**Kick-off: palletizing robot arm for ice packers**

Ice plants stack cartons of bagged ice by hand, in the cold, all day. They want a palletizing robot arm, delivered with a hand for their carton. We plan 400 a year.

**Work**
- Carton: 310 x 550 x 300 mm high, 15 kg, often damp. It must stay level.
- Pallet: 1,200 x 1,000 x 150 mm, on the floor, long side facing the arm and near edge 900 mm from its turning axis. Six layers, 1,950 mm in all.
- Stations may stand anywhere round the arm, so it turns a full 360°. Cartons are laid lengthwise or crosswise.
- 500 cartons an hour, repeating a position within 1 mm.
- Some buyers will fit larger hands. Rated load is 160 kg, hand included, with its centre up to 380 mm below the tool face. Vertical travel is 2,300 mm on one plumb line; radial travel is 1,500 mm at mid height.

**Site**
- Clear height 4,000 mm; floor space for the foot 1,000 x 1,000 mm, on concrete.
- A forklift with forks 140 x 50 mm, set at 400 mm centres, must move the whole machine. Limit: 2,000 kg without the control cabinet.
- Supply: three-phase 200 V and air at 0.5 MPa. The cabinet is a separate project.
- Tool face: bolt pattern ISO 9409-1-125-6-M10.

**Safety and service**
- Loss of power or air must not drop the arm or the carton.
- If the control fails, each main axis must end at a mechanical stop.
- Cables to the hand wear out. A plant fitter must be able to change them without dismantling the arm.

Processes and suppliers are open.

**Design reasoning**

**What the load asks**

The carton and its hand weigh about 60 kg, so the 160 kg rating sizes the structure. I allow 1 g sideways on the load. With its centre 0.5 m below the wrist reducer, that tilts the reducer by 160 x 9.81 x 0.5 = 785 N m. Levelling the load takes about 1,300 N m at the wrist pivot: 160 x 9.81 x (0.62 down + 0.18 out) = 1,256 N m, plus the wrist's own weight.

500 cartons an hour leaves 7.2 s for each. With 2 s for gripping and release, a half turn out and back averages 360 / 5.2 = 69°/s, so with ramps of 0.8 s the waist needs 180 / (2.6 - 0.8) = 100°/s.

**Keeping the carton level without a wrist motor**

A powered pitch axis would have to hold those 1,300 N m at the end of the arm, with its motor and reducer as extra load there. Pallets need no tilt. Two levelling rods and an elbow lever therefore keep the wrist upright, which leaves four driven axes: waist, lower arm, forearm and wrist turn.

The rods work worst near their dead centres. With the forearm 8° above level, the front rod stands 23° off its lever, so the 275 mm lever counts for only 107 mm. The rod then carries 1,300 / 0.107 = 12 kN. Its 34 x 3 mm tube buckles at about 38 kN over 1,390 mm. The rise ends at 8°, about 3° before the counterweight would meet the turntable.

The rear rod is bent to clear the shoulder motor and the elbow lever's hub. At a similar force, its 150 mm offset gives about 60 MPa in an iron section 82 x 30 mm.

**Where the forearm's motor sits**

A motor at the elbow is the simpler drive. Motor and reducer weigh 83 kg, and with the lower arm 80° forward they would add 83 x 9.81 x 1.14 = 930 N m at the shoulder. The estimate there is already 3,550 N m, against 4,300 rated.

Both motors therefore sit on the shoulder axis, one on each wall of the turning frame. The second works the forearm through a 380 mm crank and a drive rod.

A 142 kg steel counterweight hangs on the drive rod's shaft and helps both axes. It takes about 650 N m off the shoulder at full lean, and 530 N m off the crank when that is level.

**Reaching over a full pallet**

The lower arm is 1,160 mm long and the forearm 1,390 mm. The near top row is the hard case. The lower arm leans back 43°, the forearm rises 8°, and the carton's underside reaches 2,122 mm. That is with the shoulder 1,925 mm above the floor, on an 815 mm riser under the base.

Without the riser the same pose gives 1,307 mm, well under the stack. Making up the difference would take at least 650 mm more lower arm. That adds 1,000 N m of payload torque to the shoulder's 3,550, which exceeds the rated 4,300.

**Motors and reducers**

Waist, shoulder and lift share one 5.5 kW servo motor type: 35 N m at 1,500 rpm, 3,000 rpm at most.

- Each arm reducer has 52 pins and a 54:18 gear stage, 156:1 in all. That gives 35 x 156 x 0.8 = 4,370 N m, taken as 4,300, and 115°/s. The lift needs about 2,000 N m.
- The waist runs at 138:1 and 130°/s, with 7,800 N m peak. Bringing 160 kg at 2.96 m up to 90°/s in 1 s keeps it under 1 g sideways and takes 2,200 N m for the load, which leaves the rest for the arm.
- The wrist has a 400 W motor at 105:1, for 105 N m and 285°/s.

The hollow waist reducer has no main bearings. A crossed-roller bearing of 596 mm carries the tilting load, and the reducer passes torque only.

**An elbow carried from one side**

The forearm swings beside the lower arm, so its shaft is a cantilever. With 160 kg at 2 g and the forearm level, load and drive rod together put 14.6 kN on it. At 90 mm to the middle of the first bearing, the 75 mm shaft sees 32 MPa. Elbow, tail, crank pin and wrist run in opposed taper roller bearings, preloaded so that these pivots add no play at the carton.

**A full circle that still has a stop**

A fixed post would take its own width, and that of the lug that meets it, out of the 360°. The stop is therefore a dog that swings aside. A disc spring holds it by friction wherever the lug leaves it. Past either limit it uncovers a safety switch, then meets a one-shot damper at 5°.

Each damper takes 80 kN over 52 mm, or 4.2 kJ. I estimate that the arm brings about as much at full reach, so friction and the motor's brake are part of the margin. That is too little if the control fails at 130°/s, or 2.27 rad/s: the 160 kg alone then bring 0.5 x 160 x (2.96 x 2.27)² = 3.6 kJ. Before release, the dampers must be made large enough to stop load and arm without the brake, and the dog, its pivot and the lug strong enough for them. Six urethane pads stop the lower arm, the forearm and the angle between them, each 1° past its limit. At 115°/s the 160 kg alone bring 0.5 x 160 x (1.39 x 2.01)² = 0.6 kJ to one 18 mm pad, so pads and lugs are still to be sized for load, arm and rotors.

**Holding a damp carton**

Suction pulls on the top flaps and lets go when air fails. A clamp with a 50 mm cylinder presses with 880 N. On dry board with friction of 0.3, two faces hold 528 N, and a 15 kg carton at 2 g asks 294 N. Damp board at 0.15 holds only 264 N.

Two hooks therefore swing under the carton for the carry. A 50 mm rack stroke on a pinion of 16 mm pitch radius turns them 179°. Bistable valves keep their state without power, and a check valve shuts the air in.

One plate is fixed, so the hand needs only one clamping cylinder. The price is a 15 mm gap beside each carton for plate and pad. Three rows then take 975 mm of the pallet's 1,000.

**How the pieces are made**

At 400 a year, patterns suit the hollow and branched bodies. Eleven pieces are sand-cast in ductile iron, with draft and 3 mm of stock on machined faces. The forearm is hollow, on two cores parted by a web at the elbow; openings in its far side and its tail fork let the sand out. The opposed bearing seats of lower arm, crank, drive rod and elbow lever are ground in line in one holding.

The riser is laser-cut S235 plate, welded and then milled on top. Heavily loaded shafts are turned and ground from 42CrMo4. The motor pinions are hobbed from 16MnCr5 and case-hardened. The hand uses sawn aluminium extrusion and 6061 plate to stay light. Motors, reducers, bearings, seals, cylinders and valves are bought.

**Cables that twist and cables that wear**

The main cables rise through an 80 mm tube in the waist and twist there as loose cores. The arm's harness lies outside, along the levelling rods, in two-part clamps and ties, with plugs at its ends. It is more exposed there, but it comes off without opening a pivot.

**Building and servicing it**

Base, waist reducer, bearing and turntable go together first. The reducer's carrier bolts are tightened last, once it has centred itself. Frame, lower arm, crank, drive rod and forearm follow, then counterweight, wrist, rods and hand. The wrist lever is held by a friction bush that slips in a collision. It goes on before the near wrist cap, while the shaft's end can still be backed, and the hand is levelled by turning the lever in this joint.

**Check against the brief**

- 160 kg, hand included: met by estimate for the weights on shoulder and lift, and on the wrist (785 of 882 N m). Acceleration draws on the motors' peak torque, so their heating is to be tested. At full reach, 1 g limits the waist to about 104°/s, so 130°/s is for lighter loads.
- Pallet: met. The near top row clears the stack by 167 mm under the hooks, and the first layer's near row takes 72° of the lower arm's 80° and 112° of the forearm's 120°.
- Vertical travel: met, 2,520 mm for 2,300, at 1,846 mm from the axis; the carton hand can use 2,430 mm of it before it meets the floor. Radial: met, 1,730 mm for 1,500, at shoulder height.
- Turning: met, 360° at the waist and 440° at the wrist.
- 500 cartons an hour and 1 mm: to be tested.
- Clear height: met, about 3,510 of 4,000 mm. Foot: met, 860 mm square of 1,000; the pull of its eight M20 anchors on the concrete is to be worked out.
- Mass: not yet shown, 1,680 to 1,830 kg of 2,000 by estimate; to be summed piece by piece and weighed. Fork ways: met in size, 160 x 62 mm at 400 mm; an arm pose that keeps the centre of mass between the forks is to be worked out.
- Supply: met, 200 V motors and cylinders reckoned at 0.5 MPa. Tool bolt pattern: met, six M10 on 125 mm.
- Cold and damp: open. The plants' lowest temperature is to be asked for, then greases, seals, cables and an air dryer chosen to suit.
- Loss of power or air: each arm motor has a brake, which at the shoulder must hold 3,550 / 156 = 23 N m; its holding torque is to be tested. The hooks bear only one side of the carton, so how long the trapped air holds the other is to be tested. It leaks away in the end, so this is not yet met for the carton: before release, the clamp needs a force that does not depend on air, of more than 15 x 9.81 / (2 x 0.15) = 490 N for damp board. The 0.15 is assumed, and is to be measured on wet cartons before that force is set.
- Mechanical stops: fitted on each main axis, but not yet met at the waist, whose dampers are too small, nor shown for the arm's pads; the waist's energy is to be tested. A used damper must be replaced. The model still has the small dampers, with the dog, its pivot and the lug not yet strengthened, and its carton clamp still has no force that works without air.
- Hand cables: met along the arm, by the plugged harness; changing the cores in the waist tube is to be tested.
- 400 a year: processes chosen for it; not costed.

Weak spots: the elbow lever may see nearly 200 MPa with the forearm fully up, and the forearm's wrist fork about 120 MPa. Both are estimates to be tested. The sideways load reverses, and EN-GJS-400-15 iron endures only about 195 MPa smooth and 122 notched. Before release the lever needs a thicker arm and more than its 12 mm radius at the front boss, and the fork a fatigue sum for the grade chosen. The forearm's tail fork may hold a small shrinkage void, so the first castings are to be examined there.

design.py (build123d, millimetres) builds the pieces and their assembly, and ends with product, the parts list, where each made piece names the folder of its shop programs. Its other words: bodies: what moves as one, the first standing still; joins: how the copies of a body hold; joints: a tree, each at 0 in the pose drawn; stops: copies that meet at the end of a range; loops: pins that close a linkage; couples: gears, screws, belts and cables; followers: pushed along until they touch; order: each copy with the way it comes from, and how far; show: about six seconds of the product at work; stands: false if it is held, hung or bolted down; mounted: what a wall, door or bench holds; pushed: stays until it is moved on; yearly: how many are made in a year; spec: the ratings, loads, sizes and flows of such a product; drives: what moves each axis; tools: tool points with their payload; harnesses: wires and cables with their ends, holds and runs, cut to length; tolerances: datums, sizes and fits that matter, by piece. Part 1 of 5:

FILE: design.py
"""Four-axis palletizing robot, 160 kg, with a carton clamp, on a welded riser."""

from functools import cache, wraps
from math import acos, atan2, cos, degrees, dist, hypot, pi, radians, sin, tan

from build123d import *


# Arm pieces lie in their plane of swing: x forward or along the link, y up, z to the far side.

# Shop standards
STOCK = 3  # on the machined faces of castings
DRAFT, GATE_LEFT = 1.5, 1
LEAD = 0.5  # lead-in chamfer
EDGE, ROUGH_EDGE = 0.5, 1  # the chamfer on a rim that a hand meets; on a flame-cut or cast outline
PLAY = 0.04  # of a pilot, off the shaft
SEAT_PLAY, WIDE_PLAY = 0.16, 0.3  # of milled seats up to 250 across, and over
CENTRED = 0.06  # the turntable's seat for the reducer, H7
TIGHT = {47: 0.012, 68: 0.04, 95: 0.05, 115: 0.06}  # the seats of pressed outer rings are bored so much under: M7 for balls, R7 for taper rollers
PRESS = 0.06  # of the keyless bush and the core plug
SLIT, EAR_SCREW, EAR_OUT, EAR_SEAT = 3, 13, 29, 25  # of a clamped hub: its screws and its ear from the bore, and the heads from the slit
DOWEL, DOWEL_IN, DIAMOND_LAND = (12, 32), 16, 2  # locating pins, how deep they are pressed in, and the lands of a diamond pin
DIAMOND_PRESS = 0.015  # its m6 shank is so much over the reamed hole
GAP = 0.05  # a side, inside bought units
POINT, HSS_POINT = 140, 118  # of a carbide drill, and of the long or large ones
PITCH = {3: 0.5, 4: 0.7, 5: 0.8, 6: 1, 8: 1.25, 10: 1.5, 12: 1.75, 16: 2, 20: 2.5}
TAP_DRILL = {3: 2.5, 4: 3.3, 5: 4.2, 6: 5, 8: 6.8, 10: 8.5, 12: 10.2, 16: 14, 20: 17.5}
CLEAR = {3: 3.4, 4: 4.5, 5: 5.5, 6: 6.6, 8: 9, 10: 11, 12: 13.5, 16: 17.5, 20: 22}
HEAD = {3: 5.5, 4: 7, 5: 8.5, 6: 10, 8: 13, 10: 16, 12: 18, 16: 24, 20: 30}  # ISO 4762
SOCKET = {3: 2.5, 4: 3, 5: 4, 6: 5, 8: 6, 10: 8, 12: 10, 16: 14, 20: 17}

# Links
SHOULDER_OUT, SHOULDER_UP = 290, 760  # from the middle of the turntable's top
LOWER_ARM, FOREARM, CRANK = 1160, 1390, 380
FRONT_LEVER, FRONT_ANGLE = 275, 31
REAR_LEVER, REAR_ANGLE = 285, 157
WRIST_OUT, FLANGE_DOWN = 180, 234

# Pose
BASE_TURN, LEAN, DROOP, HAND_TURN = -22, 5.5, 48.5, 40

# Travel: the lower arm from upright, the forearm down from level, and the angle between the two
LEAN_RANGE, DROOP_RANGE, FOLD_RANGE = (-45, 80), (-8, 120), (33, 155)
OVERRUN = 1  # past the controller's limit, to a buffer
BUFFER, BUFFER_PLATE, BUFFER_PITCH = (100, 40, 24), (140, 40, 6), 120
ORIGIN_PIN, ORIGIN_MARK = 8, 3  # the setting pin of a main axis, and the wrist's index marks

# Riser
RISER_HIGH = 815
RISER_WIDE, RISER_WALL, RISER_TOP, RISER_HOLE = 680, 10, 25, 500
RISER_SEAT = 2  # milled off the top after welding
FLOOR_WIDE, FLOOR_THICK, ANCHOR_PITCH = 860, 20, 780
SLING_HOLE, SLING_PITCH, SLING_DOWN = 36, 366, 95
FORK_WAY, FORK_PITCH, FORK_UP = (160, 62), 400, 70  # a fork lifts robot and riser here

# Base
BASE_D, BASE_HIGH, BASE_WALL = 676, 265, 18
FOOT_WIDE, FOOT_THICK, FOOT_RELIEF, FOOT_PAD = 700, 25, 10, 146
FOOT_BOLT = (320, 232)
FOOT_DOWELS = [(-300, -300), (300, 300)]  # a round pin and a diamond pin
DECK, DECK_UNDER, WELL_D, RECESS_D = 200, 176, 452, 608
PORT_OUT, PORT_UP, PORT, PORT_PAD = 338, 115, (200, 120), (284, 216)
PORT_HOLLOW, PORT_WALL = (240, 168), 20  # each port's pad is cored out from inside
PORT_HEADINGS = (0, -60)  # of the connector plate and the service cover
COVER, COVER_THICK, COVER_PITCH = (250, 166), 4, (226, 144)
POWER_INLET, SIGNAL_INLET = ((130, 32), (113, 36)), ((103, 32), (86, 36))  # screw pitch and cut-out of heavy-duty sizes 24B and 16B
INLET_UP, AIR_INLET, EARTH_STUD = 30, (84, -30), (-84, -30)
INLET_BACK, INLET_HIGH, AIR_BACK, AIR_HIGH, AIR_HOLE = 12, 28, 20, 18, 16.5
BASE_CLAMP, CLAMP_POST = (110, -26, 100), (32, 20)  # its screws face the service cover
DRAIN_HEADING, DRAIN_R, DRAIN_UP, DRAIN_RIB, DRAIN_WAY, WAIST_PLUG = 140, 140, 178, 36, 10, (20, 1.5, 10)  # the waist reducer's grease outlet; its plug as thread, pitch and length
RIM_D, RIM_BORE, RIM_THICK, RIM_CIRCLE = 704, 610, 10, 638

# Waist stop: a dog that stands behind the base and is pushed aside, so that the waist turns a full 360 degrees
DOG_FACE, DOG_UP, DOG_THICK, DOG_HUB, DOG_BORE, DOG_SPIGOT, DOG_SWING = 356, 50, 25, 24, 40, (25, 30), 18
DOG_SIDE, DOG_BOSS, DOG_FLANGE = [(37, -37, 36), (37, 160, 100), (14, 296, 6)], (78, 76), (82, 6)
DOG_SPRING, DOG_SPRING_HIGH = (41, 80, 2.25), 3.5  # DIN 2093 C 80, 5.2 high when free: 5.7 kN
DOG_PAD, DOG_PAD_TOP, POCKET_FLOOR, POCKET_HALF = [(210, 250, 14), (210, 338, 16), (238, 350, 14), (238, 402, 14)], 238, 336, 52
POST_HOLLOW = [(70, 34, 10), (184, 34, 14), (184, 148, 14), (151, 148, 12)]
DAMPER, DAMPER_DOME, DAMPER_STUD = (50, 90), 40, (12, 16)
DAMPER_UP, DAMPER_OUT, DAMPER_TILT = 195, 128.1, 16  # of its seat, from the dog's pivot
SWITCH, SWITCH_UP, SWITCH_GAP, SWITCH_BOSS, SWITCH_SEAT = (12, 1, 55), 198, 2, 32, 323  # thread, pitch and length
STRIKER, STRIKER_TOP, WAIST_ORIGIN = [(13, -400, 5), (22, -352, 30), (75, -292, 3)], 25, (0, -337)  # the turntable's lug

# Waist bearing and hollow reducer
SLEW_SEAT, SLEW_BORE, SLEW_RACE, SLEW_D, SLEW_HIGH, SLEW_STEP = 250, 470, 533, 596, 50, 5
SLEW_INNER_CIRCLE, SLEW_OUTER_CIRCLE = 498, 568
WAIST_FLANGE, WAIST_CIRCLE, WAIST_PILOT, WAIST_CARRIER, WAIST_CARRIER_CIRCLE = 440, 414, 388, 310, 250
WAIST_FLOAT = (0.5, 1)  # radial and axial: the reducer has no main bearings, and passes torque alone
MODULE, BACKLASH, FACE_WIDTH = 2, 0.15, 20
WAIST_PINION, CENTRE_GEAR, WAIST_CYCLOID, CENTRE_GEAR_UP = 32, 124, 35.61, 6
TUBE_D, TUBE_BORE, TUBE_FLANGE = 90, 80, (118, 6)
TUBE_SEAL = (TUBE_D, 110, 12)

# Turntable and turning frame
TABLE_D, TABLE_THICK, TABLE_SKIRT = 624, 50, 15
GEAR_ROOM, PINION_ROOM, STOOL = (264, 31), 74, 102
FRAME_IN, FRAME_OUT, FRAME_FOOT, FRAME_FOOT_IN = 205, 225, 30, 146
FRAME_SIDE = [(290, -8, 11), (290, 118, 10), (349, 133, 20), (475, 525, 60), (475, 938, 50), (200, 938, 80), (20, 695, 80), (-20, 590, 80), (-250, 321, 50), (-250, -8, 11)]
FRAME_ROOM = [(257, FRAME_FOOT, 0), (257, 136, 0), (332, 151, 0), (453, 528, 0), (453, 625, 0), (540, 625, 0), (540, 1010, 0), (170, 1010, 0), (-315, 345, 0), (-315, FRAME_FOOT, 0)]
FRONT_OPENING = [(178, -135, 12), (178, 135, 12), (410, 135, 20), (478, 70, 20), (478, -70, 20), (410, -135, 20)]
FRONT_RECESS, FRONT_RECESS_X, RECESS_RIB, RECESS_RIB_UP = (150, 280), 274, 14, 70
CORNER_NOTCH, NOTCH_WALL = (228, 115, 166), 20  # at the foot of each wall's front edge
SIDE_WINDOW, SIDE_WINDOWS = (160, 62), [(190, 208), (-145, 208)]
VENT, VENT_AT = (40, 14), (60, 280)
RIB, RIB_AT = (20, 110), (34, 372)
FRAME_BOLT_X, FRAME_BOLT_Z = (-190, -75, 0, 75, 190), 171
FRAME_DOWELS = [(-150, 171), (150, -171)]  # a round pin and a diamond pin
BOSS_D, BOSS_OUT, PAD_D, PAD_IN = 336, 240, 276, 200
GROMMET_AT, GROMMET_D = (414, 592), 40
COUPLING_AT, COUPLING, COUPLING_WINDOW, COUPLING_PITCH = (40, 474), (190, 76), (150, 48), (170, 56)  # in the far wall
ARM_SOCKET, ARM_UNION = (15, 0), (-60, 0)
ANCHOR_AT, ANCHOR_CIRCLE, ANCHOR_HEADING, ANCHOR_PAD, ANCHOR_IN, ANCHOR_THICK = (74, 620), 92, 100, 128, 228, 25
SHELF, SHELF_AT, SHELF_BLEND = (336, 24), (142, 558), 45  # ties the walls together under the hubs
LEDGE, LEDGE_TOP, LEDGE_FROM = (48, 30), 625, 6
CRADLE_IN, CRADLE_R, CRADLE_FLOOR, CRADLE_BLEND, CONDUIT_WAY = 166, 180, 198, 8, 64  # a rib half round each reducer, from the front wall over the shelf to the wall's back edge
CRADLE_FRONT = [(290, 790, 0), (290, 690, 0), (500, 690, 0), (500, 540, 0), (290, 540, 60)]
CRADLE_BACKS = {1: [(60, 560, 30), (60, 715, 40), (105, 790, 10)], -1: [(165, 566, 150), (60, 690, 150), (105, 790, 10)]}  # on the near wall it clears the crank's stop
ARM_BUFFER, CRANK_BUFFER = (160, 80), (240, -153)  # from the shoulder axis, and to the far side
ORIGIN_R, ARM_ORIGIN, CRANK_ORIGIN = 190, 51, 205  # the walls' pin holes, for the lower arm upright and the forearm level
FAN, FAN_PITCH, FAN_AT, FAN_UP, FAN_FOOT, FAN_SHEET = (120, 38), 105, (110, 0), 105, 45, 4
FAN_GUARD, EARTH_WASHER = 2, (6.4, 11, 0.7)

# Arm reducers, their adapters and the three large motors
RING_CIRCLE, RING_BOLTS = 245, 16
ADAPTER_D, ADAPTER_THICK, ADAPTER_PILOT, ADAPTER_LONG = 270, 14, 222, 50
CARRIER_D, CARRIER_LONG, CASE_D, CASE_LONG, CASE_FLANGE, CASE_CIRCLE = 272, 96, 296, 124, 344, 322
FLANGE_FROM, FLANGE_TO, GEARS_AT = 20, 42, 100  # from the carrier's face
ARM_PINION, CRANK_GEAR, ARM_PINS = 18, 54, 52
MOTOR_SQUARE, MOTOR_PILOT, MOTOR_CIRCLE, MOTOR_FLANGE = 180, 114.3, 200, 20  # 180 servo flange
MOTOR_SHAFT, MOTOR_SHAFT_LONG, MOTOR_BODY, MOTOR_BRAKE, MOTOR_END = 42, 60, 184, 230, 262
POWER_SOCKET, ENCODER_SOCKET = (106, 0, 146), (96, 54, 224)
CUP_D, CUP_FROM, CUP_LONG, CUP_RELIEF, PINION_RECESS = 58, 8, 66, (51, 6), (18, 9)  # the pinions' end on the motor shaft
INPUT_KEY, SMALL_KEY, WRIST_KEY, LARGE_KEY = (5, 5, 20), (12, 8, 40), (14, 9, 50), (18, 11, 90)  # DIN 6885
INPUT_KEY_AT, MOTOR_KEY_AT, CRANK_KEY_AT = -18, -33, -3

# Lower arm and crank
HUB_D, HUB_IN, HUB_FLOOR, HUB_PILOT = 350, 54, 68, 38
EYE_IN, EYE_OUT, EYE_PAD, ELBOW_PAD = 66, 198, 140, 160
ARM_DEEP, ARM_WALL, ARM_HEAD = 176, 16, 206
CORE_WINDOW, CORE_WINDOWS, ARM_COVER, ARM_COVER_PITCH = (130, 70), [(400, 0), (860, 0)], (176, 116, 2), (152, 92)
CRANK_EYE, CRANK_PARTING, CRANK_FACE, CRANK_WALL = 170, 110, 141, 24
STOP_BOLTS, STOP_BACK, STOP_THICK = [(254, -56), (286, -8), (280, 44)], [(302, 64, 17), (264, 64, 17)], 25
ARM_LUG = [(110, 0, 6), (184, 0, 6), (166, 95, 6), (110, 95, 6)]  # on the hub, as it lies on its buffer
GREASE_PORTS = [(0, 110), (0, -110)]

# Pivots: taper roller bearings, lip seals and locknuts as bore, outside, width
ELBOW_BEARING, ELBOW_SEAL, ELBOW_LAND = (75, 115, 25), (90, 115, 9), 104
LARGE_BEARING, LARGE_SEAL, LARGE_NUT = (60, 95, 23), (72, 95, 10), (60, 80, 11)
SMALL_BEARING, SMALL_SEAL, SMALL_NUT = (40, 68, 19), (50, 68, 8), (40, 58, 9)
WRIST_BEARING, WRIST_SEAL, WRIST_LAND = (50, 72, 15), (60, 72, 8), 65
NUT_PITCH = {60: 2, 40: 1.5}
ABUTMENT = {75: 83, 60: 67}  # what may bear on a cone's small face
LARGE_SEAT, LARGE_LAND, SMALL_SEAT, SMALL_LAND, COLLAR = 35, 86, 28, 61, 29
SHAFT_HEAD, SHAFT_HEAD_CIRCLE = (106, 9), 92
WRIST_CAP, WRIST_CAP_CIRCLE, WRIST_SHIM, CAP_PORTS = (100, 18), 84, (65, 72, 0.5), [(-14, 0), (14, 0)]
LEVER_CAP, LEVER_CAP_CIRCLE = (128, 28), 112

# Forearm
FOREARM_HALF, FOREARM_WALL, FOREARM_PAD, TAIL_FORK, WRIST_FORK = 62, 9, 116, 36, 31
FOREARM_SIDE = [(1465, -72, 14), (1465, 76, 14), (100, 68, 300), (-45, 79, 120), (-267, 156, 80), (-400, 156, 60), (-456, 60, 80), (-456, -82, 66), (0, -87, 300), (240, -69, 300)]
TAIL_SLOT, WRIST_SLOT, FORK_ROOT = (-105, 66), 1305, 5
WRIST_ROOT, THROAT_HALF, THROAT_LONG, THROAT_SLOPE, THROAT_BLEND = 16, 46, 20, 14, 60  # the wrist fork's root, and the hollow behind it
FOLD_OUT, FOLD_BLOCK, FOLD_PITCH, FOLD_WALL = (235, 215), (140, 60, 60), (88, 32), 24  # the stops between the two arms, closed and open
ELBOW_WEB, FOREARM_WINDOWS, CORE_PLUG, CORE_PLUG_AT = 64, [(540, 0), (980, 0)], (50, 8), (125, 0)  # the web parts two cores; the long one has three prints in the far side

# Drive rod and counterweight
ROD_THICK, ROD_TOP_EYE, ROD_TOP_HALF, ROD_FOOT_EYE = 44, 104, 32, 120
ROD_EAR = (104, (-30, 0, 30))  # height, and the rows of its screws
DRIVE_ROD_SIDE = [(0, -30, 10), (420, 44, 600), (1160, -26, 10), (1160, 44, 10), (400, 132, 600), (0, 50, 10)]
SHAFT_FLANGE, SHAFT_FLANGE_CIRCLE, SHAFT_SPIGOT = (170, 22), 144, 50
PLATE_IN, PLATE_THICK, WEIGHT_THICK = 268, 30, 100
PLATE_SIDE = [(215, -148, 38), (63, 88, 120), (-55, 192, 200), (-280, 345, 40), (-560, 345, 28), (-594, -40, 28), (-380, 5, 100)]
LIFT_HOLE, LIFT_HOLE_AT = 32, (141, -90)
EYE_BOLT, PLATE_EYE_BOLT, ROD_EYE_BOLT = 12, (-200, 128), (475, 82)  # threads for hoisting
WEIGHT_ENDS = [((-408, 315), 170), ((-497, -48), 127)]
WEIGHT_BOLTS = [(-356, 256), (-530, 310), (-560, 0)]

# Levelling linkage
ROD_BEARING = (25, 47, 16)  # 3005-2RS
ROD_EYE, ROD_EYE_WIDE, ROD_PILOT, ROD_OFF = 68, 40, 41, 23
ROD_CIRCLIP = (49.5, 1.75)  # DIN 472 47, as groove and thickness
PIN_SPIGOT, PIN_FLANGE, PIN_COLLAR, PIN_FLOAT, ROD_CAP = (22, 10), (43, 4), 31, 0.2, (45, 7)
ROD_TUBE, ROD_NECK, ROD_SOCKET, ROD_SPIGOT = (34, 3), 44, 54, (27.7, 8)
REAR_ROD_THICK, REAR_ROD_SIDE = 30, [(0, -24, 8), (520, 118, 300), (1160, -26, 8), (1160, 26, 8), (520, 200, 300), (0, 26, 8)]
ROD_TIES = (300, 620, 860)
LEVER_IN, LEVER_OUT, LEVER_HUB, LEVER_WEB, LEVER_BOSS = 203, 269, 136, (204, 248), 62
FRONT_PIN_FACE = 122
LEVER_BLEND = 12  # at the root of the elbow lever's long front boss
BUSH, BUSH_CIRCLE, WRIST_LEVER_HUB, WRIST_LEVER_BOSS = (50, 80, 52), 65, 120, 38

# Wrist
WRIST_D, WRIST_TOP, WRIST_UNDER, WRIST_HUB, WRIST_HALF = 149, 55, 118, 90, 27
WRIST_EAR = (80, (-12, 12))  # height, and the rows of its screws
WRIST_NECK = [(-20, 20, 12), (45, 15, 20), (125, -66, 8), (125, -112, 8), (30, -106, 40), (-25, -25, 12)]
BOX_LUG, BOX_LUG_HALF = [(238, -84, 6), (238, 60, 14), (294, 60, 14), (294, -60, 20)], 12
T_FLANGE, T_CIRCLE, T_PILOT, T_CARRIER, T_CARRIER_CIRCLE, T_RATIO = (145, 20), 132, (118, 28), 100, 56, 105
T_FACE = 153  # the reducer's output, below the pivot
SMALL_SQUARE, SMALL_PILOT, SMALL_CIRCLE, SMALL_SHAFT, SMALL_FLANGE = 80, 70, 90, (14, 30), 8  # 80 servo flange
SMALL_BODY, SMALL_BRAKE, SMALL_END = 72, 104, 130
SMALL_POWER, SMALL_ENCODER = (0, 50, 56), (0, 44, 117)
TOOL_D, TOOL_THICK, TOOL_NECK, TOOL_CIRCLE, TOOL_PILOT = 148, 15, 88, 125, 80  # ISO 9409-1-125-6-M10
BOX, BOX_WALL, BOX_AT, LID = (112, 152, 78), 3, (284, -6), 12
BOX_SCREWS, BOX_POST, LID_PITCH = [(-16, 50), (-16, -38)], (26, 66), (96, 136)
GLAND_IN, GLAND_OUT, GLAND_UP, GLAND_THREAD = 16, 22, 44, 25
BOARD, BOARD_PITCH, BOARD_AT, BOARD_UP = (70, 50, 1.6), (62, 42), (-10, 2), 10

# Hand: x along the beams, z = 0 at the tool face
TOP_PLATE, BEAM, BEAM_Y, BEAM_BOLT_X = (340, 360, 20), (760, 40, 80), 160, (-145, 0, 145)
SLOT_MOUTH, SLOT_LIP, SLOT_WIDE, SLOT_DEEP = 8.2, 4.3, 20, 12.2  # slot 8 profile
END_THICK, END_WINDOW, END_WINDOW_Y = 10, (190, 44), -45
RAIL, RAIL_BOLT_X, BLOCK, BLOCK_PITCH, GUIDE_HIGH = (280, 20, 17.5), (-120, -60, 0, 60, 120), (92, 44, 25), (50, 32), 30  # size 20 guide, long block
RAIL_X, BLOCK_IN, BLOCK_THREAD, SPACER_PITCH = -160, 50, 6, 72
CARTON, CARTON_PROUD = (310, 550, 300), 5
PAD, PAD_CORNER, PAD_PITCH, PADS = (88, 420, 5), 3, 93, 6
JAW, JAW_DOWN, JAW_NOTCH = (560, 496, 10), 605, (30, 14)
CARRIAGE, JAW_BOLT_Y = (85, 380, 15), (-160, -30, 30, 160)
GUSSET, GUSSET_Y, GUSSET_HOLES = (85, 38, 15), 62, (35, 70)
LUG, LUG_PITCH = (20, 44, 98), 24
CYLINDER, CYLINDER_Y, CYLINDER_FRONT, CYLINDER_PITCH, PISTON_ROD, JAW_STROKE = (180, 64, 64), 102, 100, (150, 36), 16, 80
CYLINDER_BORE, OVERTRAVEL = 50, 20
HOOK_OFF, HOOK_UP, GUIDE_UP, POST_UP, HOOK_SHAFT = 30, 62, 95, 257, (16, 400)  # from the plate's outer face and lower edge
HOOK_BLOCK, HOOK_BLOCK_PITCH, HOOK_BLOCK_Y, POST_Y, POST_HIGH, POST_PITCH = (46, 60, 24), 44, 98, 33, 66, 18
HOOK_ARM, HOOK_Y, HOOK_PITCH, HOOK_FLAT = (88, 80, 5), 155, 56, 6
CLAW, HOOK_BUSH = (40, 80, 4), (16, 18, 25)
PORT_LONG, HOOK_PORT_LONG, VALVE_PORT_LONG, SWITCH_X = 46, 26, 14, -22
HOOK_PINION, PINION_WIDE, PINION_HUB, HOOK_STROKE = 16, 14, 26, 50
RACK_LONG, RACK_PAST, RACK_PITCH_LINE = 105, 10, 6
VALVES, VALVES_Y, VALVE_PITCH, REGULATOR_Y = (44, 156, 78), -100, (60, 62), 20
VALVE_COVER, VALVE_COVER_PITCH = (44, 164, 96, 1.5), (124, 56)
CHECK_VALVE, PRESSURE_SWITCH = (14, 24), (30, 20, 30)

# Cable clamps as bore, width, height, screw pitch
MAIN_CLAMP, ARM_CLAMP, HAND_CLAMP, CLAMP_LONG = (28, 64, 48, 48), (17, 44, 34, 30), (15, 40, 30, 26), 24


def polar(r, angle, about=(0, 0)):
    return about[0] + r * cos(radians(angle)), about[1] + r * sin(radians(angle))


def swung(corners, angle):
    """Points turned about the origin; their corner radii go with them."""
    return [(*polar(y, angle + 90, polar(x, angle)), *radius) for x, y, *radius in corners]


def circle(d, count, start=None, about=(0, 0)):
    """A bolt circle; it straddles the x axis unless a start angle is given."""
    return [polar(d / 2, (180 / count if start is None else start) + 360 * k / count, about) for k in range(count)]


def both_sides(corners):
    """An outline from its right half."""
    return corners + [(-x, *rest) for x, *rest in corners[::-1]]


def grid(pitch, about=(0, 0)):
    return [(about[0] + i * pitch[0] / 2, about[1] + j * pitch[1] / 2) for i in (-1, 1) for j in (-1, 1)]


def on(face, level, points=((0, 0),)):
    """Places on a face that looks along +X, -X ... -Z; points are given on the other two axes."""
    k, sign = "XYZ".index(face[1]), int(face[0] + "1")
    normal, across = [sign * (i == k) for i in range(3)], (0, 1, 0) if k == 0 else (1, 0, 0)
    return [Plane((*p[:k], level, *p[k:]), across, normal).location for p in points]


# Sizes that follow
TABLE_Z = RISER_HIGH + SLEW_SEAT + SLEW_HIGH
FRAME_Z = TABLE_Z + TABLE_THICK
WALL_HIGH = RISER_HIGH + RISER_SEAT - RISER_TOP - FLOOR_THICK
FOOT_PITCH = FOOT_WIDE - FOOT_PAD - 4
SHELF_TOP = SHELF_AT[1] + SHELF[1] / 2
FOLD_SEAT = ARM_DEEP / 2 + BUFFER[2]
WAIST_LONG = SLEW_SEAT + SLEW_HIGH - DECK
WAIST_MOTOR = (-MODULE * (WAIST_PINION + CENTRE_GEAR) / 2, 0)
GEAR_CIRCLE = MODULE * (ARM_PINION + CRANK_GEAR)
HUB_FACE = PAD_IN - FLANGE_TO
ARM_PARTING = (EYE_IN + EYE_OUT) / 2
BEARING_IN = LARGE_SEAT - LARGE_BEARING[2]  # from an eye's face to its bearing
ROD_FOOT_HALF = EYE_IN + BEARING_IN - COLLAR
TAIL_BEARING = ROD_TOP_HALF - SMALL_SEAT + SMALL_BEARING[2]
WRIST_CONE = WRIST_FORK + WRIST_SEAL[2] + 1
WRIST_SHOULDER = WRIST_CONE + WRIST_BEARING[2]
REAR_PIN_FACE = ANCHOR_IN + ANCHOR_THICK
ROD_BEARINGS = (ROD_OFF - ROD_CIRCLIP[1] / 2 - ROD_BEARING[2], ROD_OFF + ROD_CIRCLIP[1] / 2)
PIN_END = ROD_BEARINGS[1] + ROD_BEARING[2] + PIN_FLOAT  # the cap seats on the pin, so that its bolt never loads the balls
ARM_PINION_END = BOSS_OUT - PAD_IN + GEARS_AT + FACE_WIDTH + 2
WAIST_PINION_END = STOOL - CENTRE_GEAR_UP + 2
FRONT_ARM, REAR_ARM = polar(FRONT_LEVER, FRONT_ANGLE), polar(REAR_LEVER, REAR_ANGLE)
SHOULDER = (SHOULDER_OUT, SHOULDER_UP)
ELBOW = polar(LOWER_ARM, 90 - LEAN, SHOULDER)
WRIST = polar(FOREARM, -DROOP, ELBOW)
CRANK_PIN, TAIL = polar(CRANK, 180 - DROOP, SHOULDER), polar(CRANK, 180 - DROOP, ELBOW)
ANCHOR_PIN, REAR_PIN = polar(REAR_LEVER, REAR_ANGLE, SHOULDER), polar(REAR_LEVER, REAR_ANGLE, ELBOW)
FRONT_PIN, WRIST_PIN = polar(FRONT_LEVER, FRONT_ANGLE, ELBOW), polar(FRONT_LEVER, FRONT_ANGLE, WRIST)
BEAM_Z, BEAM_UNDER = -TOP_PLATE[2] - BEAM[2] / 2, -TOP_PLATE[2] - BEAM[2]
CARRIAGE_TOP = BEAM_UNDER - GUIDE_HIGH
CARRIAGE_UNDER = CARRIAGE_TOP - CARRIAGE[2]
JAW_X = CARTON[0] / 2 + PAD[2]
CYLINDER_Z = -TOP_PLATE[2] - CYLINDER[2] / 2
RACK_OFF = HOOK_OFF + MODULE * HOOK_PINION / 2 + RACK_PITCH_LINE
HOOK_REACH = POST_UP - HOOK_UP + RACK_PAST - RACK_LONG

# Hole patterns that two pieces share
FOOT_BOLTS = grid([2 * v for v in FOOT_BOLT]) + grid([2 * v for v in FOOT_BOLT[::-1]])
WAIST_CARRIER_BOLTS = [polar(WAIST_CARRIER_CIRCLE / 2, post + step) for post in (60, 180, 300) for step in (-20, 0, 20)]
WAIST_CASE_BOLTS = [p for p in circle(WAIST_CIRCLE, 16) if dist(p, WAIST_MOTOR) > MOTOR_SQUARE / 2]
SLEW_INNER_BOLTS, SLEW_OUTER_BOLTS = circle(SLEW_INNER_CIRCLE, 16), circle(SLEW_OUTER_CIRCLE, 16)
TABLE_NIPPLES, TABLE_PLUG = [(0, -100), polar(SLEW_OUTER_CIRCLE / 2, 22.5)], [(0, 100)]
RIM_BOLTS, BUFFER_BOLTS = circle(RIM_CIRCLE, 6, 0), [(s * BUFFER_PITCH / 2, 0) for s in (-1, 1)]
COVER_BOLTS = grid(COVER_PITCH) + [(0, s * COVER_PITCH[1] / 2) for s in (-1, 1)]
INLETS = [((0, INLET_UP), POWER_INLET), ((0, -INLET_UP), SIGNAL_INLET)]
FAN_BOLTS = [(FAN_FOOT - 14, s * FAN[0] / 3) for s in (-1, 1)]
RING, CASE_BOLTS, MOTOR_BOLTS = circle(RING_CIRCLE, RING_BOLTS), circle(CASE_CIRCLE, RING_BOLTS), circle(MOTOR_CIRCLE, 4)
ANCHOR_DOWELS, ANCHOR_BOLTS = [[polar(ANCHOR_CIRCLE / 2, ANCHOR_HEADING + turn, ANCHOR_AT) for turn in turns] for turns in ((0, 180), (60, 120, 240, 300))]
CRANK_GEARS = circle(GEAR_CIRCLE, 3, 0)
HEAD_BOLTS, CAP_BOLTS, LEVER_CAP_BOLTS = circle(SHAFT_HEAD_CIRCLE, 4, 0), circle(WRIST_CAP_CIRCLE, 4, 0), circle(LEVER_CAP_CIRCLE, 4)
PLATE_BOLTS, BUSH_BOLTS = circle(SHAFT_FLANGE_CIRCLE, 12), circle(BUSH_CIRCLE, 10)
T_BOLTS, T_CARRIER_BOLTS, SMALL_BOLTS = circle(T_CIRCLE, 12), circle(T_CARRIER_CIRCLE, 6), circle(SMALL_CIRCLE, 4)
TOOL_BOLTS, TOOL_DOWEL = circle(TOOL_CIRCLE, 6, 0), [polar(TOOL_CIRCLE / 2, 30)]
BEAM_BOLTS = [(x, s * BEAM_Y) for s in (-1, 1) for x in BEAM_BOLT_X]
RAIL_BOLTS = [(RAIL_X + x, s * BEAM_Y) for s in (-1, 1) for x in RAIL_BOLT_X]
SPACER_BOLTS = [(s * SPACER_PITCH / 2, 0) for s in (-1, 1)]
END_BOLTS = grid((2 * BEAM_Y, BEAM[2] / 2))
CYLINDER_BOLTS = grid(CYLINDER_PITCH, (CYLINDER_FRONT - CYLINDER[0] / 2, CYLINDER_Y))
BLOCK_BOLTS = [p for s in (-1, 1) for p in grid(BLOCK_PITCH, (-BLOCK_IN, s * BEAM_Y))]
LUG_BOLTS = [(-LUG[0] / 2, CYLINDER_Y + s * LUG_PITCH / 2) for s in (-1, 1)]
GUSSET_BOLTS = [(-x, s * GUSSET_Y) for s in (-1, 1) for x in GUSSET_HOLES]
JAW_BOLTS = [(y, JAW_DOWN + CARRIAGE_TOP - CARRIAGE[2] / 2) for y in JAW_BOLT_Y] + [(s * GUSSET_Y, JAW_DOWN + CARRIAGE_UNDER - GUSSET[1] + 10) for s in (-1, 1)]
HOOK_BLOCK_BOLTS = grid((2 * HOOK_BLOCK_Y, HOOK_BLOCK_PITCH), (0, HOOK_UP))
POST_BOLTS = grid((2 * POST_Y, HOOK_BLOCK_PITCH), (0, POST_UP)) + [(s * HOOK_BLOCK_PITCH / 2, GUIDE_UP) for s in (-1, 1)]
HEAD_SCREWS = [(s * POST_PITCH / 2, 0) for s in (-1, 1)]
HOOK_BOLTS = [(s * HOOK_PITCH / 2, 0) for s in (-1, 1)]
CLAW_TOP = HOOK_UP + CARTON_PROUD + 1 + CLAW[2]
CLAW_UP = CLAW_TOP - CLAW[2] - CLAW[0] / 2

# Seats of the dampers in the base, and of the buffers: in the frame, for the lower arm forward and back and the forearm down and up; and on the forearm's two blocks
DAMPER_SEATS = [Pos(0, DOG_FACE + DOG_THICK / 2, DOG_UP) * Rot(0, s * DAMPER_TILT, 0) * on(face, s * DAMPER_OUT, [(0, DAMPER_UP)])[0] for s, face in ((1, "-X"), (-1, "+X"))]
LEDGE_BUFFERS = [(SHOULDER_OUT + ahead * ARM_BUFFER[0], far * ARM_BUFFER[1]) for ahead, far in ((1, 1), (-1, 1), (1, -1))]
FRAME_SEATS = [p * Rot(0, 0, 90) for p in on("+Y", LEDGE_TOP, LEDGE_BUFFERS)] + on("+Y", SHELF_TOP, [(SHOULDER_OUT - CRANK_BUFFER[0], CRANK_BUFFER[1])])
FOLD_SEATS = [Rot(0, 0, s * OVERRUN - fold) * Pos(out, s * (FOLD_SEAT + FOLD_BLOCK[1] / 2), FOREARM_HALF - 2) * Rot(0, 0, 90 - s * 90) for s, fold, out in zip((1, -1), FOLD_RANGE, FOLD_OUT)]
BLOCK_SEATS = on("-Y", -FOLD_BLOCK[1] / 2, [(0, FOLD_BLOCK[2] - BUFFER[1] / 2)])

# Cable clamps on the linkage, as place and heading
ANCHOR_CLAMP = ((60, 696), 100)
HAND_CLAMP_AT, HAND_TIE_X = ((-154, -56), 180), -156
LEVER_CLAMP = ((0, 0), 5)
WRIST_CLAMP = ((266, 42), -75)


def clamp_bolts(size, at, heading):
    return [polar(size[3] / 2, heading + s * 90, at) for s in (-1, 1)]


def moved(points, to):
    return [(x + to[0], y + to[1]) for x, y in points]


# ---------------------------------------------------------------- features

TABLES = []


def piece(build):
    """Builds a piece once, and gives it the table of its machined features, as its drawing would list them."""

    @cache
    @wraps(build)
    def built(*sizes):
        TABLES.append([])
        shape = build(*sizes)
        shape.features = TABLES.pop()
        return shape

    return built


def listed(kind, places, **sizes):
    TABLES[-1].extend(dict(kind=kind, at=tuple(p.position), out=tuple(Plane(p).z_dir), along=tuple(Plane(p).x_dir), **sizes) for p in places)


def outline(corners):
    """A polygon of (x, y, corner radius)."""
    points = [c[:2] for c in corners]
    area = sum(a[0] * b[1] - a[1] * b[0] for a, b in zip(points, points[1:] + points[:1]))
    with BuildSketch() as sketch:
        Polygon(*(points if area > 0 else points[::-1]), align=None)
        for x, y, *radius in corners:
            if radius and radius[0]:
                fillet(sketch.vertices().sort_by_distance((x, y, 0))[0], radius[0])
    return sketch.sketch


def disc(d, at=(0, 0)):
    with BuildSketch() as sketch:
        with Locations(at):
            Circle(d / 2)
    return sketch.sketch


def panel(size, radius=0, at=(0, 0)):
    corners = grid(size, at)
    return outline([(*corners[k], radius) for k in (0, 2, 3, 1)])


def link(a, ra, b, rb):
    """Two circles and their common tangents."""
    heading, spread = degrees(atan2(b[1] - a[1], b[0] - a[0])), degrees(acos((ra - rb) / dist(a, b)))
    with BuildSketch() as sketch:
        with BuildLine():
            first = ThreePointArc(*(polar(ra, heading + t, a) for t in (spread, 180, -spread)))
            second = ThreePointArc(*(polar(rb, heading + t, b) for t in (-spread, 0, spread)))
            Line(first @ 1, second @ 0)
            Line(second @ 1, first @ 0)
        make_face()
    return sketch.sketch


def prism(sketch, z0, z1, mode=Mode.ADD, plane=Plane.XY):
    extrude(plane.offset(z0) * sketch, z1 - z0, dir=plane.z_dir, mode=mode)


def rounded(sketch, z0, z1, edge):
    """A prism with round edges: the room that a core leaves."""
    with BuildPart() as body:
        prism(sketch, z0, z1)
        ends = body.edges().group_by(Axis.Z)
        fillet(ends[0] + ends[-1], edge)
    return body.part


def drafted(sketch, z0, parting, z1, edge=0, draft=DRAFT):
    """A cast body that tapers away from its parting, with round edges."""
    halves = []
    for high in (z1 - parting, z0 - parting):
        if high:
            with BuildPart() as half:
                extrude(sketch, abs(high), dir=(0, 0, 1), taper=draft)
                if edge:
                    fillet(half.faces().sort_by(Axis.Z)[-1].edges(), edge)
                if high < 0:
                    mirror(about=Plane.XY, mode=Mode.REPLACE)
            halves.append(half.part)
    with BuildPart() as body:
        with Locations((0, 0, parting)):
            add(halves)
    return body.part


def runner_section(wide, over, under):
    half = [(wide / 2 - 1, -under)] * (under > 0) + [(wide / 2, 0), (wide / 2 - 1, over)]
    return outline(both_sides(half))


def gate(at, heading, wide, over=8, under=8):
    """What stays of a casting's gate, on its parting line"""
    plane = Plane(at, (*polar(1, heading + 90), 0), (*polar(1, heading), 0))
    prism(runner_section(wide, over, under), -6, GATE_LEFT, plane=plane)
    listed("gate", [plane.offset(GATE_LEFT).location], section=(wide, over, under))


def spun(profile):
    """The solid of revolution of (radius, z) corners."""
    with BuildPart() as body:
        revolve(Plane.XZ * outline(profile), Axis.Z)
    return body.part


def cut(places, tool):
    with Locations(*places):
        add(tool, mode=Mode.SUBTRACT)


def tip(d, point=POINT):
    return d / 2 / tan(radians(point / 2))


def drilled(places, d, depth, blind=False):
    cut(places, spun([(0, 0), (d / 2, 0), (d / 2, -depth), (0, -depth - blind * tip(d))]))
    listed("drill", places, d=d, depth=depth, blind=blind)


def counterbored(places, m, depth, sunk, blind=False):
    """The clearance hole of a cap screw whose head is let in."""
    drilled(places, CLEAR[m], depth, blind)
    cut(places, spun([(0, 0), (HEAD[m] / 2 + 1, 0), (HEAD[m] / 2 + 1, -sunk), (0, -sunk)]))
    listed("pocket", places, d=HEAD[m] + 2, depth=sunk)


def tapped(places, m, length, through=0, fine=0, passage=0):
    """A thread, plain at its major diameter; its tap drill runs on, as a passage of the depth given, or through a wall of the thickness given."""
    pitch, r = fine or PITCH[m], (m - fine if fine else TAP_DRILL[m]) / 2
    depth = through or passage or length + 3 * pitch
    run_on = [(r, -length), (r, -depth)] if depth > length else []
    cut(places, spun([(0, 0), (m / 2, 0), (m / 2, -length), *run_on, (0, -depth - (not through) * tip(2 * r, HSS_POINT if passage else POINT))]))
    listed("tap", places, m=m, pitch=pitch, d=2 * r, length=length, depth=depth, blind=not through)


def reamed(places, d, depth, blind=False, point=POINT):
    """H7."""
    cut(places, spun([(0, 0), (d / 2, 0), (d / 2, -depth), (0, -depth - blind * tip(d, point))]))
    listed("ream", places, size=d, d=d - 0.3, length=depth, depth=depth, blind=blind)


def bored(places, d, depth, fit=True, through=False, ground=False):
    """A round seat; one that fits has a lead-in."""
    mouth = [(d / 2 + LEAD, 0), (d / 2, -LEAD)] if fit else [(d / 2, 0)]
    cut(places, spun([(0, 0), *mouth, (d / 2, -depth), (0, -depth)]))
    listed("pocket", places, d=d, depth=depth, fit=fit, through=through, ground=ground)


def ring_seat(places, bearing, depth, through=False):
    """Two seats that face away from each other are ground in line, in one holding."""
    bored(places, bearing[1] - TIGHT[bearing[1]], depth, through=through, ground=not through)


def land(places, d, under, long):
    """The bore between two bearing seats: it is cut with the first, and is the datum of the second."""
    bored([p * Pos(0, 0, -under) for p in places], d, long, fit=False, through=True)


def clamp_ear(bore, high):
    out = bore / 2 + EAR_OUT
    return panel((out, high), 6, (-out / 2, 0))


def ear_screws(bore, rows):
    return [(-bore / 2 - EAR_SCREW, z) for z in rows]


def slit_clamp(bore, wide, high, rows):
    """Slits a hub along z through its ear at -x; M12 screws from below draw it shut"""
    counterbored(on("-Y", -high / 2, ear_screws(bore, rows)), 12, high / 2 + 1, high / 2 - EAR_SEAT, blind=True)
    tapped(on("-Y", SLIT / 2, ear_screws(bore, rows)), 12, EAR_SEAT + 2, (high - SLIT) / 2)
    prism(panel((bore + 2 * EAR_OUT, SLIT), at=(-bore / 2 - EAR_OUT, 0)), -wide / 2, wide / 2, Mode.SUBTRACT)
    listed("slit", on("-Y", SLIT / 2), span=(-bore / 2 - EAR_OUT, -bore / 2), wide=wide)


def buffer_holes(seats):
    tapped([seat * p for seat in seats for p in on("+Z", 0, BUFFER_BOLTS)], 8, 16)


def inlet_opening(at, size):
    pitch, opening = size
    prism(panel(opening, 2, at), 0, COVER_THICK, Mode.SUBTRACT)
    tapped(on("+Z", COVER_THICK, grid(pitch, at)), 4, COVER_THICK, COVER_THICK)


def faced(places, d, spigot=0, high=STOCK + 1):
    """Takes the stock off a round face, or off a ring round a spigot."""
    cut(places, spun([(spigot / 2, 0), (d / 2, 0), (d / 2, high), (spigot / 2, high)]))
    listed("face", places, d=d, spigot=spigot, high=high)


def planed(places, size, high=STOCK + 1):
    """Takes the stock off an oblong face that is open all round."""
    with Locations(*places):
        Box(*size, high, align=(Align.CENTER, Align.CENTER, Align.MIN), mode=Mode.SUBTRACT)
    listed("plane", places, size=size, high=high)


def level_faces(body, level):
    return body.faces().filter_by(Plane.XY).filter_by_position(Axis.Z, level - 0.01, level + 0.01)


def rims(body, level):
    return [face.outer_wire() for face in level_faces(body, level)]


def broken(body, top=None, under=None, size=EDGE, openings=False):
    """A chamfer mill runs round the faces at these two heights."""
    for face, level in (("+Z", top), ("-Z", under)):
        if level is not None:
            outer, inner = rims(body, level), [wire for flat in level_faces(body, level) for wire in flat.inner_wires() if openings]
            chamfer([edge for rim in outer + inner for edge in rim.edges()], size)
            for rim in outer + inner:
                listed("edge", on(face, level), rim=rim, outer=rim in outer, size=size)


def broken_pads(places, d, parting=0):
    """The same round faced pads of a casting, which are d across in its parting."""
    for place in places:
        r = d / 2 - abs(place.position.Z - parting) * tan(radians(DRAFT))
        cut([place], spun([(r - EDGE, 0), (r + EDGE, 0), (r + EDGE, -2 * EDGE)]))
        listed("edge", [place], rim=place * Wire.make_circle(r), outer=True, size=EDGE)


def stepped(steps, start):
    """The (radius, z) corners of (diameter, z at its end) steps."""
    ends = [start] + [z for _, z in steps]
    return [(d / 2, z) for k, (d, _) in enumerate(steps) for z in ends[k : k + 2]]


def turned(start, outside, inside=(), lead=LEAD):
    """A stepped round body along z, with a lead-in on every outer corner."""
    outer = stepped(outside, start)
    inner = stepped(inside, start) if inside else [(0, start), (0, outer[-1][1])]
    corners, profile = outer + inner[::-1], []
    for k, here in enumerate(corners):
        before, after = corners[k - 1], corners[(k + 1) % len(corners)]
        a, b = [Vector(*p) - Vector(*here) for p in (before, after)]
        if here[0] and b.cross(a).Z > 0 and min(a.length, b.length) > 1.5 * lead:
            profile += [(k < len(outer), tuple(Vector(*here) + v.normalized() * lead)[:2]) for v in (a, b)]
        else:
            profile.append((k < len(outer), here))
    revolve(Plane.XZ * outline([p for _, p in profile]), Axis.Z)
    listed("turn", on("+Z", 0), outside=[p for out, p in profile if out], inside=[p for out, p in profile if not out][::-1])


def nut_end(d, seat, end):
    """The steps that end a shaft: journal, thread relief and the locknut's thread."""
    listed("thread", on("+Z", end), d=d, pitch=NUT_PITCH[d], length=end - seat + 1)
    return [(d, seat - 5), (d - 3, seat - 1), (d, end)]


def centre_hole(end):
    cut(on("+Z", end), spun([(0, 0), (3, 0), (0, -3 / tan(radians(30)))]))
    listed("centre", on("+Z", end), d=6)


def keyseat(d, key, z):
    """In a shaft along z, on its +x side."""
    wide, high, long = key
    depth, place = round(0.62 * high), Plane((d / 2, 0, z), (0, 0, 1), (1, 0, 0))
    prism(link((wide / 2 - long / 2, 0), wide / 2, (long / 2 - wide / 2, 0), wide / 2), -depth, 0, Mode.SUBTRACT, place)
    listed("keyseat", [place.location], wide=wide, long=long, depth=depth)


def key_floor(d, key):
    return d / 2 - round(0.62 * key[1])


def keyway(d, key, z0, z1):
    """In a hub along z, on its +x side."""
    reach = key_floor(d, key) + key[1] + 0.3
    prism(panel((reach, key[0]), at=(reach / 2, 0)), z0, z1, Mode.SUBTRACT)
    listed("keyway", on("+Z", z0), wide=key[0], reach=reach, span=(z0, z1))


def teeth(count):
    """An involute spur gear of 20 degrees, with a tooth on +x."""
    pitch = MODULE * count / 2
    base, top, root = pitch * cos(radians(20)), pitch + MODULE, pitch - 1.25 * MODULE
    involute = lambda r: tan(acos(base / r)) - acos(base / r)
    half = lambda r: degrees((pi * MODULE / 2 - BACKLASH) / (2 * pitch) + involute(pitch) - involute(max(r, base)))
    flank = [max(base, root), (max(base, root) + top) / 2, top]
    edges = []
    for k in range(count):
        mid, step = 360 * k / count, 360 / count
        for s in (-1, 1):
            edges.append(Edge.make_three_point_arc(*(polar(r, mid + s * half(r)) for r in flank)))
            if root < base:
                edges.append(Edge.make_line(*(polar(r, mid + s * half(r)) for r in (root, base))))
        edges.append(Edge.make_three_point_arc(*(polar(top, mid + s * half(top)) for s in (-1, 0, 1))))
        edges.append(Edge.make_line(polar(root, mid + half(root)), polar(root, mid + step - half(root))))
    return Face(Wire(edges))


# ---------------------------------------------------------------- riser and base


@piece
def make_floor_plate():
    with BuildPart() as plate:
        prism(panel((FLOOR_WIDE, FLOOR_WIDE), 30), 0, FLOOR_THICK)
        with GridLocations(ANCHOR_PITCH / 2, ANCHOR_PITCH / 2, 3, 3):  # M20 floor anchors
            Hole(12)
        broken(plate, FLOOR_THICK, 0, openings=True)
        prism(disc(RISER_HOLE), 0, FLOOR_THICK, Mode.SUBTRACT)
    return plate.part


SLING_HOLES = [(s * SLING_PITCH / 2, WALL_HIGH - SLING_DOWN) for s in (-1, 1)]


@piece
def make_riser_wall():
    """Each of the four butts against the next."""
    with BuildPart() as wall:
        prism(panel((RISER_WIDE - RISER_WALL, WALL_HIGH), at=(RISER_WALL / 2, WALL_HIGH / 2)), 0, RISER_WALL)
        for s in (-1, 1):
            prism(panel(FORK_WAY, 15, (s * FORK_PITCH / 2, FORK_UP)), 0, RISER_WALL, Mode.SUBTRACT)
        with Locations(*SLING_HOLES):
            Hole(SLING_HOLE / 2)
        broken(wall, top=RISER_WALL, openings=True)
    return wall.part


@piece
def make_riser_top():
    """The seats of the base's feet, and their holes, are cut after welding."""
    seat = RISER_TOP - RISER_SEAT
    with BuildPart() as plate:
        prism(panel((FOOT_WIDE, FOOT_WIDE), 10), 0, RISER_TOP)
        broken(plate, top=RISER_TOP, size=RISER_SEAT + EDGE)
        broken(plate, under=0)
        prism(disc(RISER_HOLE), 0, RISER_TOP, Mode.SUBTRACT)
        planed(on("+Z", seat, [(0, s * FOOT_PITCH / 2) for s in (-1, 1)]), (FOOT_WIDE + 2, FOOT_PAD + 10))
        tapped(on("+Z", seat, FOOT_BOLTS), 20, seat, seat)
        reamed(on("+Z", seat, FOOT_DOWELS), 12, 16, blind=True)
    return plate.part


PORTS = [Rot(0, 0, heading) * on("+X", PORT_OUT, [(0, PORT_UP)])[0] for heading in PORT_HEADINGS]
SWITCH_FACE = DOG_FACE - SWITCH_GAP
DOG_PIVOT, SWITCH_HOLE = on("+Y", DOG_FACE, [(0, DOG_UP)]) + on("+Y", SWITCH_FACE - 1, [(0, SWITCH_UP)])
DRAIN_OUT, DRAIN_AT = BASE_D / 2 - (DRAIN_UP - FOOT_RELIEF - WAIST_PLUG[0] / 2) * tan(radians(DRAFT)), polar(DRAIN_R, DRAIN_HEADING)
DRAIN = Rot(0, 0, DRAIN_HEADING) * on("+X", DRAIN_OUT, [(0, DRAIN_UP)])[0]
BASE_CLAMP_SEAT = on("-Y", BASE_CLAMP[1], [BASE_CLAMP[::2]])[0] * Rot(0, 0, 180)

@piece
def base_skin():
    top, well, recess = BASE_HIGH + STOCK, WELL_D / 2, RECESS_D / 2
    with BuildPart() as skin:
        add(drafted(panel((FOOT_WIDE, FOOT_WIDE), 16), FOOT_RELIEF, FOOT_RELIEF, FOOT_THICK + 2, 3))
        add(drafted(disc(BASE_D), FOOT_RELIEF, FOOT_RELIEF, top))
        fillet(skin.edges().filter_by_position(Axis.Z, FOOT_THICK + 1.9, FOOT_THICK + 2.1).sort_by(SortBy.LENGTH)[-1], 5)
        for at in grid((FOOT_PITCH, FOOT_PITCH)):
            add(drafted(panel((FOOT_PAD, FOOT_PAD), 14, at), -STOCK, FOOT_RELIEF, FOOT_RELIEF))
        with Locations(*(Rot(0, 0, heading) * Pos(PORT_OUT - 34, 0) for heading in PORT_HEADINGS)):
            add(drafted(panel((80, PORT_PAD[0]), 14), FOOT_RELIEF, FOOT_RELIEF, PORT_PAD[1], 6))
        add(drafted(outline(both_sides(DOG_PAD)), FOOT_RELIEF, FOOT_RELIEF, DOG_PAD_TOP, 6))
        spigot, seat = SLEW_BORE / 2 + STOCK, SLEW_RACE / 2 - 4
        add(spun([(0, DECK + 4), (well - 2, DECK + 4, 6), (well, SLEW_SEAT + 6), (spigot, SLEW_SEAT + 6), (spigot + 1, SLEW_SEAT + STOCK), (seat, SLEW_SEAT + STOCK),
                  (seat + 1, SLEW_SEAT - 3), (recess, SLEW_SEAT - 3, 4), (recess + 1, top), (0, top)]), mode=Mode.SUBTRACT)
        gate((-60, -FOOT_WIDE / 2, FOOT_RELIEF), -90, 70, 12, 0)
    return skin.part


def dog_pocket():
    """The room for the dog's whole swing and its two dampers, round the bosses of pivot and switch"""
    under, over = DAMPER_UP - DAMPER[0] / 2 - 11, DAMPER_UP + DAMPER[0]
    side = [(POCKET_HALF, -DOG_UP, 0), (POCKET_HALF, 0, 40), *swung([(DAMPER_OUT - 28, under, 12), (DAMPER_OUT, under, 10), (DAMPER_OUT, over, 10)], -DAMPER_TILT)]
    with BuildPart() as pocket:
        prism(outline(both_sides(side)), POCKET_FLOOR - DOG_FACE, 120)
        fillet(pocket.edges().group_by(Axis.Z)[0], 7)
        prism(link((0, 0), DOG_BOSS[0] / 2, (0, -2 * DOG_UP), DOG_BOSS[0] / 2), POCKET_FLOOR - DOG_FACE, STOCK, Mode.SUBTRACT)
        prism(disc(SWITCH_BOSS, (0, SWITCH_UP - DOG_UP)), POCKET_FLOOR - DOG_FACE, -SWITCH_GAP - 1, Mode.SUBTRACT)
    return DOG_PIVOT * Rot(0, 0, 180) * pocket.part


@cache
def base_room():
    inner, well, roof = BASE_D / 2 - BASE_WALL, WELL_D / 2 + BASE_WALL, SLEW_SEAT - 32
    with BuildPart() as room:
        for s in (-1, 1):
            prism(outline([(s * x, z, r) for x, z, r in POST_HOLLOW]), -DOG_PAD[-1][1], 0, plane=Plane.XZ)
        prism(disc(BASE_D + 8), 0, BASE_HIGH, Mode.SUBTRACT)
        add(spun([(0, -60), (inner, -60), (inner, 0), (inner - 6, roof, 12), (well + 2, roof, 12), (well, DECK_UNDER, 16), (TUBE_BORE / 2 + 2, DECK_UNDER, 12), (TUBE_BORE / 2 + 2, DECK + 40), (0, DECK + 40)]))
        prism(panel(CLAMP_POST, 4, (BASE_CLAMP[0], BASE_CLAMP[1] + CLAMP_POST[1] / 2)), BASE_CLAMP[2] - MAIN_CLAMP[1] / 2 - 4, DECK, Mode.SUBTRACT)
        prism(panel((DOG_BOSS[0], 2 * (DOG_UP - FOOT_RELIEF)), 24), -DOG_BOSS[1], 0, Mode.SUBTRACT, Plane(DOG_PIVOT))
        prism(link((0, 0), DRAIN_RIB / 2, (0, DRAIN_RIB + 12), DRAIN_RIB / 2), DRAIN_R - 3 * DRAIN_WAY - DRAIN_OUT, 0, Mode.SUBTRACT, Plane(DRAIN))
        prism(disc(SWITCH_BOSS), well - SWITCH_FACE + 30, SWITCH_SEAT - SWITCH_FACE + 1, plane=Plane(SWITCH_HOLE))
        add(dog_pocket())
        for port in PORTS:
            prism(panel(PORT, 16), -70, 0, plane=Plane(port))
            add(port * rounded(panel(PORT_HOLLOW, 16), -70, -PORT_WALL, 8))
            prism(panel((COVER[0] + 4, COVER[1] + 4), 8), 0, 9, plane=Plane(port))
    return room.part


@piece
def make_base():
    with BuildPart() as base:
        add(base_skin())
        add(base_room(), mode=Mode.SUBTRACT)
        planed(on("-Z", 0, grid((FOOT_PITCH, FOOT_PITCH))), (FOOT_PAD, FOOT_PAD))
        faced(on("+Z", BASE_HIGH), BASE_D)
        faced(on("+Z", SLEW_SEAT), SLEW_RACE, SLEW_BORE - WIDE_PLAY, 7)
        bored(on("+Z", DECK + 4), WAIST_CARRIER + WIDE_PLAY, 4)
        faced(on("+Z", FOOT_THICK, FOOT_BOLTS), 40)
        drilled(on("+Z", FOOT_THICK, FOOT_BOLTS), CLEAR[20], FOOT_THICK)
        drilled(on("+Z", DECK, WAIST_CARRIER_BOLTS), CLEAR[16], DECK - DECK_UNDER)
        tapped(on("+Z", SLEW_SEAT, SLEW_INNER_BOLTS), 12, 21)
        tapped(on("+Z", BASE_HIGH, RIM_BOLTS), 6, 12)
        tapped([port * p for port in PORTS for p in on("+Z", 0, COVER_BOLTS)], 6, 11)
        tapped([BASE_CLAMP_SEAT * p for p in on("+Z", 0, clamp_bolts(MAIN_CLAMP, (0, 0), 0))], 6, 14, CLAMP_POST[1])
        tapped([DRAIN], WAIST_PLUG[0], WAIST_PLUG[2] + 4, fine=WAIST_PLUG[1], passage=round(DRAIN_OUT - DRAIN_R + DRAIN_WAY))
        drilled(on("+Z", DECK, [DRAIN_AT]), DRAIN_WAY, DECK - DRAIN_UP)
        reamed(on("-Z", 0, FOOT_DOWELS), 12, 18, blind=True)
        planed([DOG_PIVOT], (DOG_BOSS[0], DOG_BOSS[0] + 4))
        reamed([DOG_PIVOT], DOG_SPIGOT[0], DOG_SPIGOT[1] + 2, blind=True, point=HSS_POINT)
        tapped([DOG_PIVOT * Pos(0, 0, -DOG_SPIGOT[1] - 2)], 12, 28)
        tapped([SWITCH_HOLE], SWITCH[0], SWITCH_FACE - 1 - SWITCH_SEAT, SWITCH_FACE - 1 - SWITCH_SEAT, fine=SWITCH[1])
        tapped(DAMPER_SEATS, DAMPER_STUD[0], DAMPER_STUD[1] + 3)
    return base.part


@piece
def make_base_cover():
    with BuildPart() as cover:
        prism(panel(COVER, 8), 0, COVER_THICK)
        with Locations(*COVER_BOLTS):
            Hole(CLEAR[6] / 2)
    return cover.part


@piece
def make_connector_plate():
    with BuildPart() as plate:
        add(make_base_cover())
        for inlet in INLETS:
            inlet_opening(*inlet)
        with Locations(AIR_INLET):
            Hole(AIR_HOLE / 2)
        with Locations(EARTH_STUD):
            Hole(CLEAR[6] / 2)
    return plate.part


@piece
def make_dog_ring():
    with BuildPart() as ring:
        prism(disc(RIM_D), 0, RIM_THICK)
        broken(ring, RIM_THICK, 0)
        Hole(RIM_BORE / 2)
        drilled(on("+Z", RIM_THICK, RIM_BOLTS), CLEAR[6], RIM_THICK)
        reamed(on("+Z", RIM_THICK, [WAIST_ORIGIN]), ORIGIN_PIN, RIM_THICK)
    return ring.part


@piece
def make_overtravel_dog():
    """Its nose is +y. A disc spring presses it on the base's boss, so it stays where the turntable's lug leaves it.
    It covers the whole switch up to either limit, is clear of it 4.2 degrees past, and meets a damper at 5.
    The damper and the brake halt the arm in 12 degrees more"""
    with BuildPart() as dog:
        prism(outline(both_sides(DOG_SIDE)), 0, DOG_THICK)
        broken(dog, top=DOG_THICK, size=DOG_THICK - DOG_HUB + EDGE)
        broken(dog, under=0)
        faced(on("+Z", DOG_HUB), DOG_SPRING[1] + 4, high=3)
        bored(on("+Z", DOG_HUB), DOG_BORE + 2 * PLAY, DOG_HUB, through=True)
    return dog.part


DOG_BUSH = DOG_HUB + DOG_SPRING_HIGH + DOG_FLANGE[1]


@piece
def make_dog_bush():
    """Its shoulder is screwed against the boss and so sets the spring; its spigot, in a reamed hole, takes the 25 kN of a crash"""
    with BuildPart() as bush:
        turned(-DOG_SPIGOT[1], [(DOG_SPIGOT[0] - PLAY / 2, 0), (DOG_BORE - PLAY / 2, DOG_BUSH - DOG_FLANGE[1]), (DOG_FLANGE[0], DOG_BUSH)], [(CLEAR[12], DOG_BUSH)])
    return bush.part


@piece
def make_cable_tube():
    """Stands still in the hollow reducer and keeps its grease from the cables"""
    top = WAIST_LONG + TABLE_THICK + 6
    with BuildPart() as tube:
        turned(0, [(TUBE_FLANGE[0] - PLAY, TUBE_FLANGE[1]), (TUBE_D, top)], [(TUBE_BORE, top)], lead=1)
    return tube.part


# ---------------------------------------------------------------- turntable and turning frame


TABLE_GATE = ((TABLE_D / 2 + 1, 0, -TABLE_SKIRT), 0, 50, 12, 0)
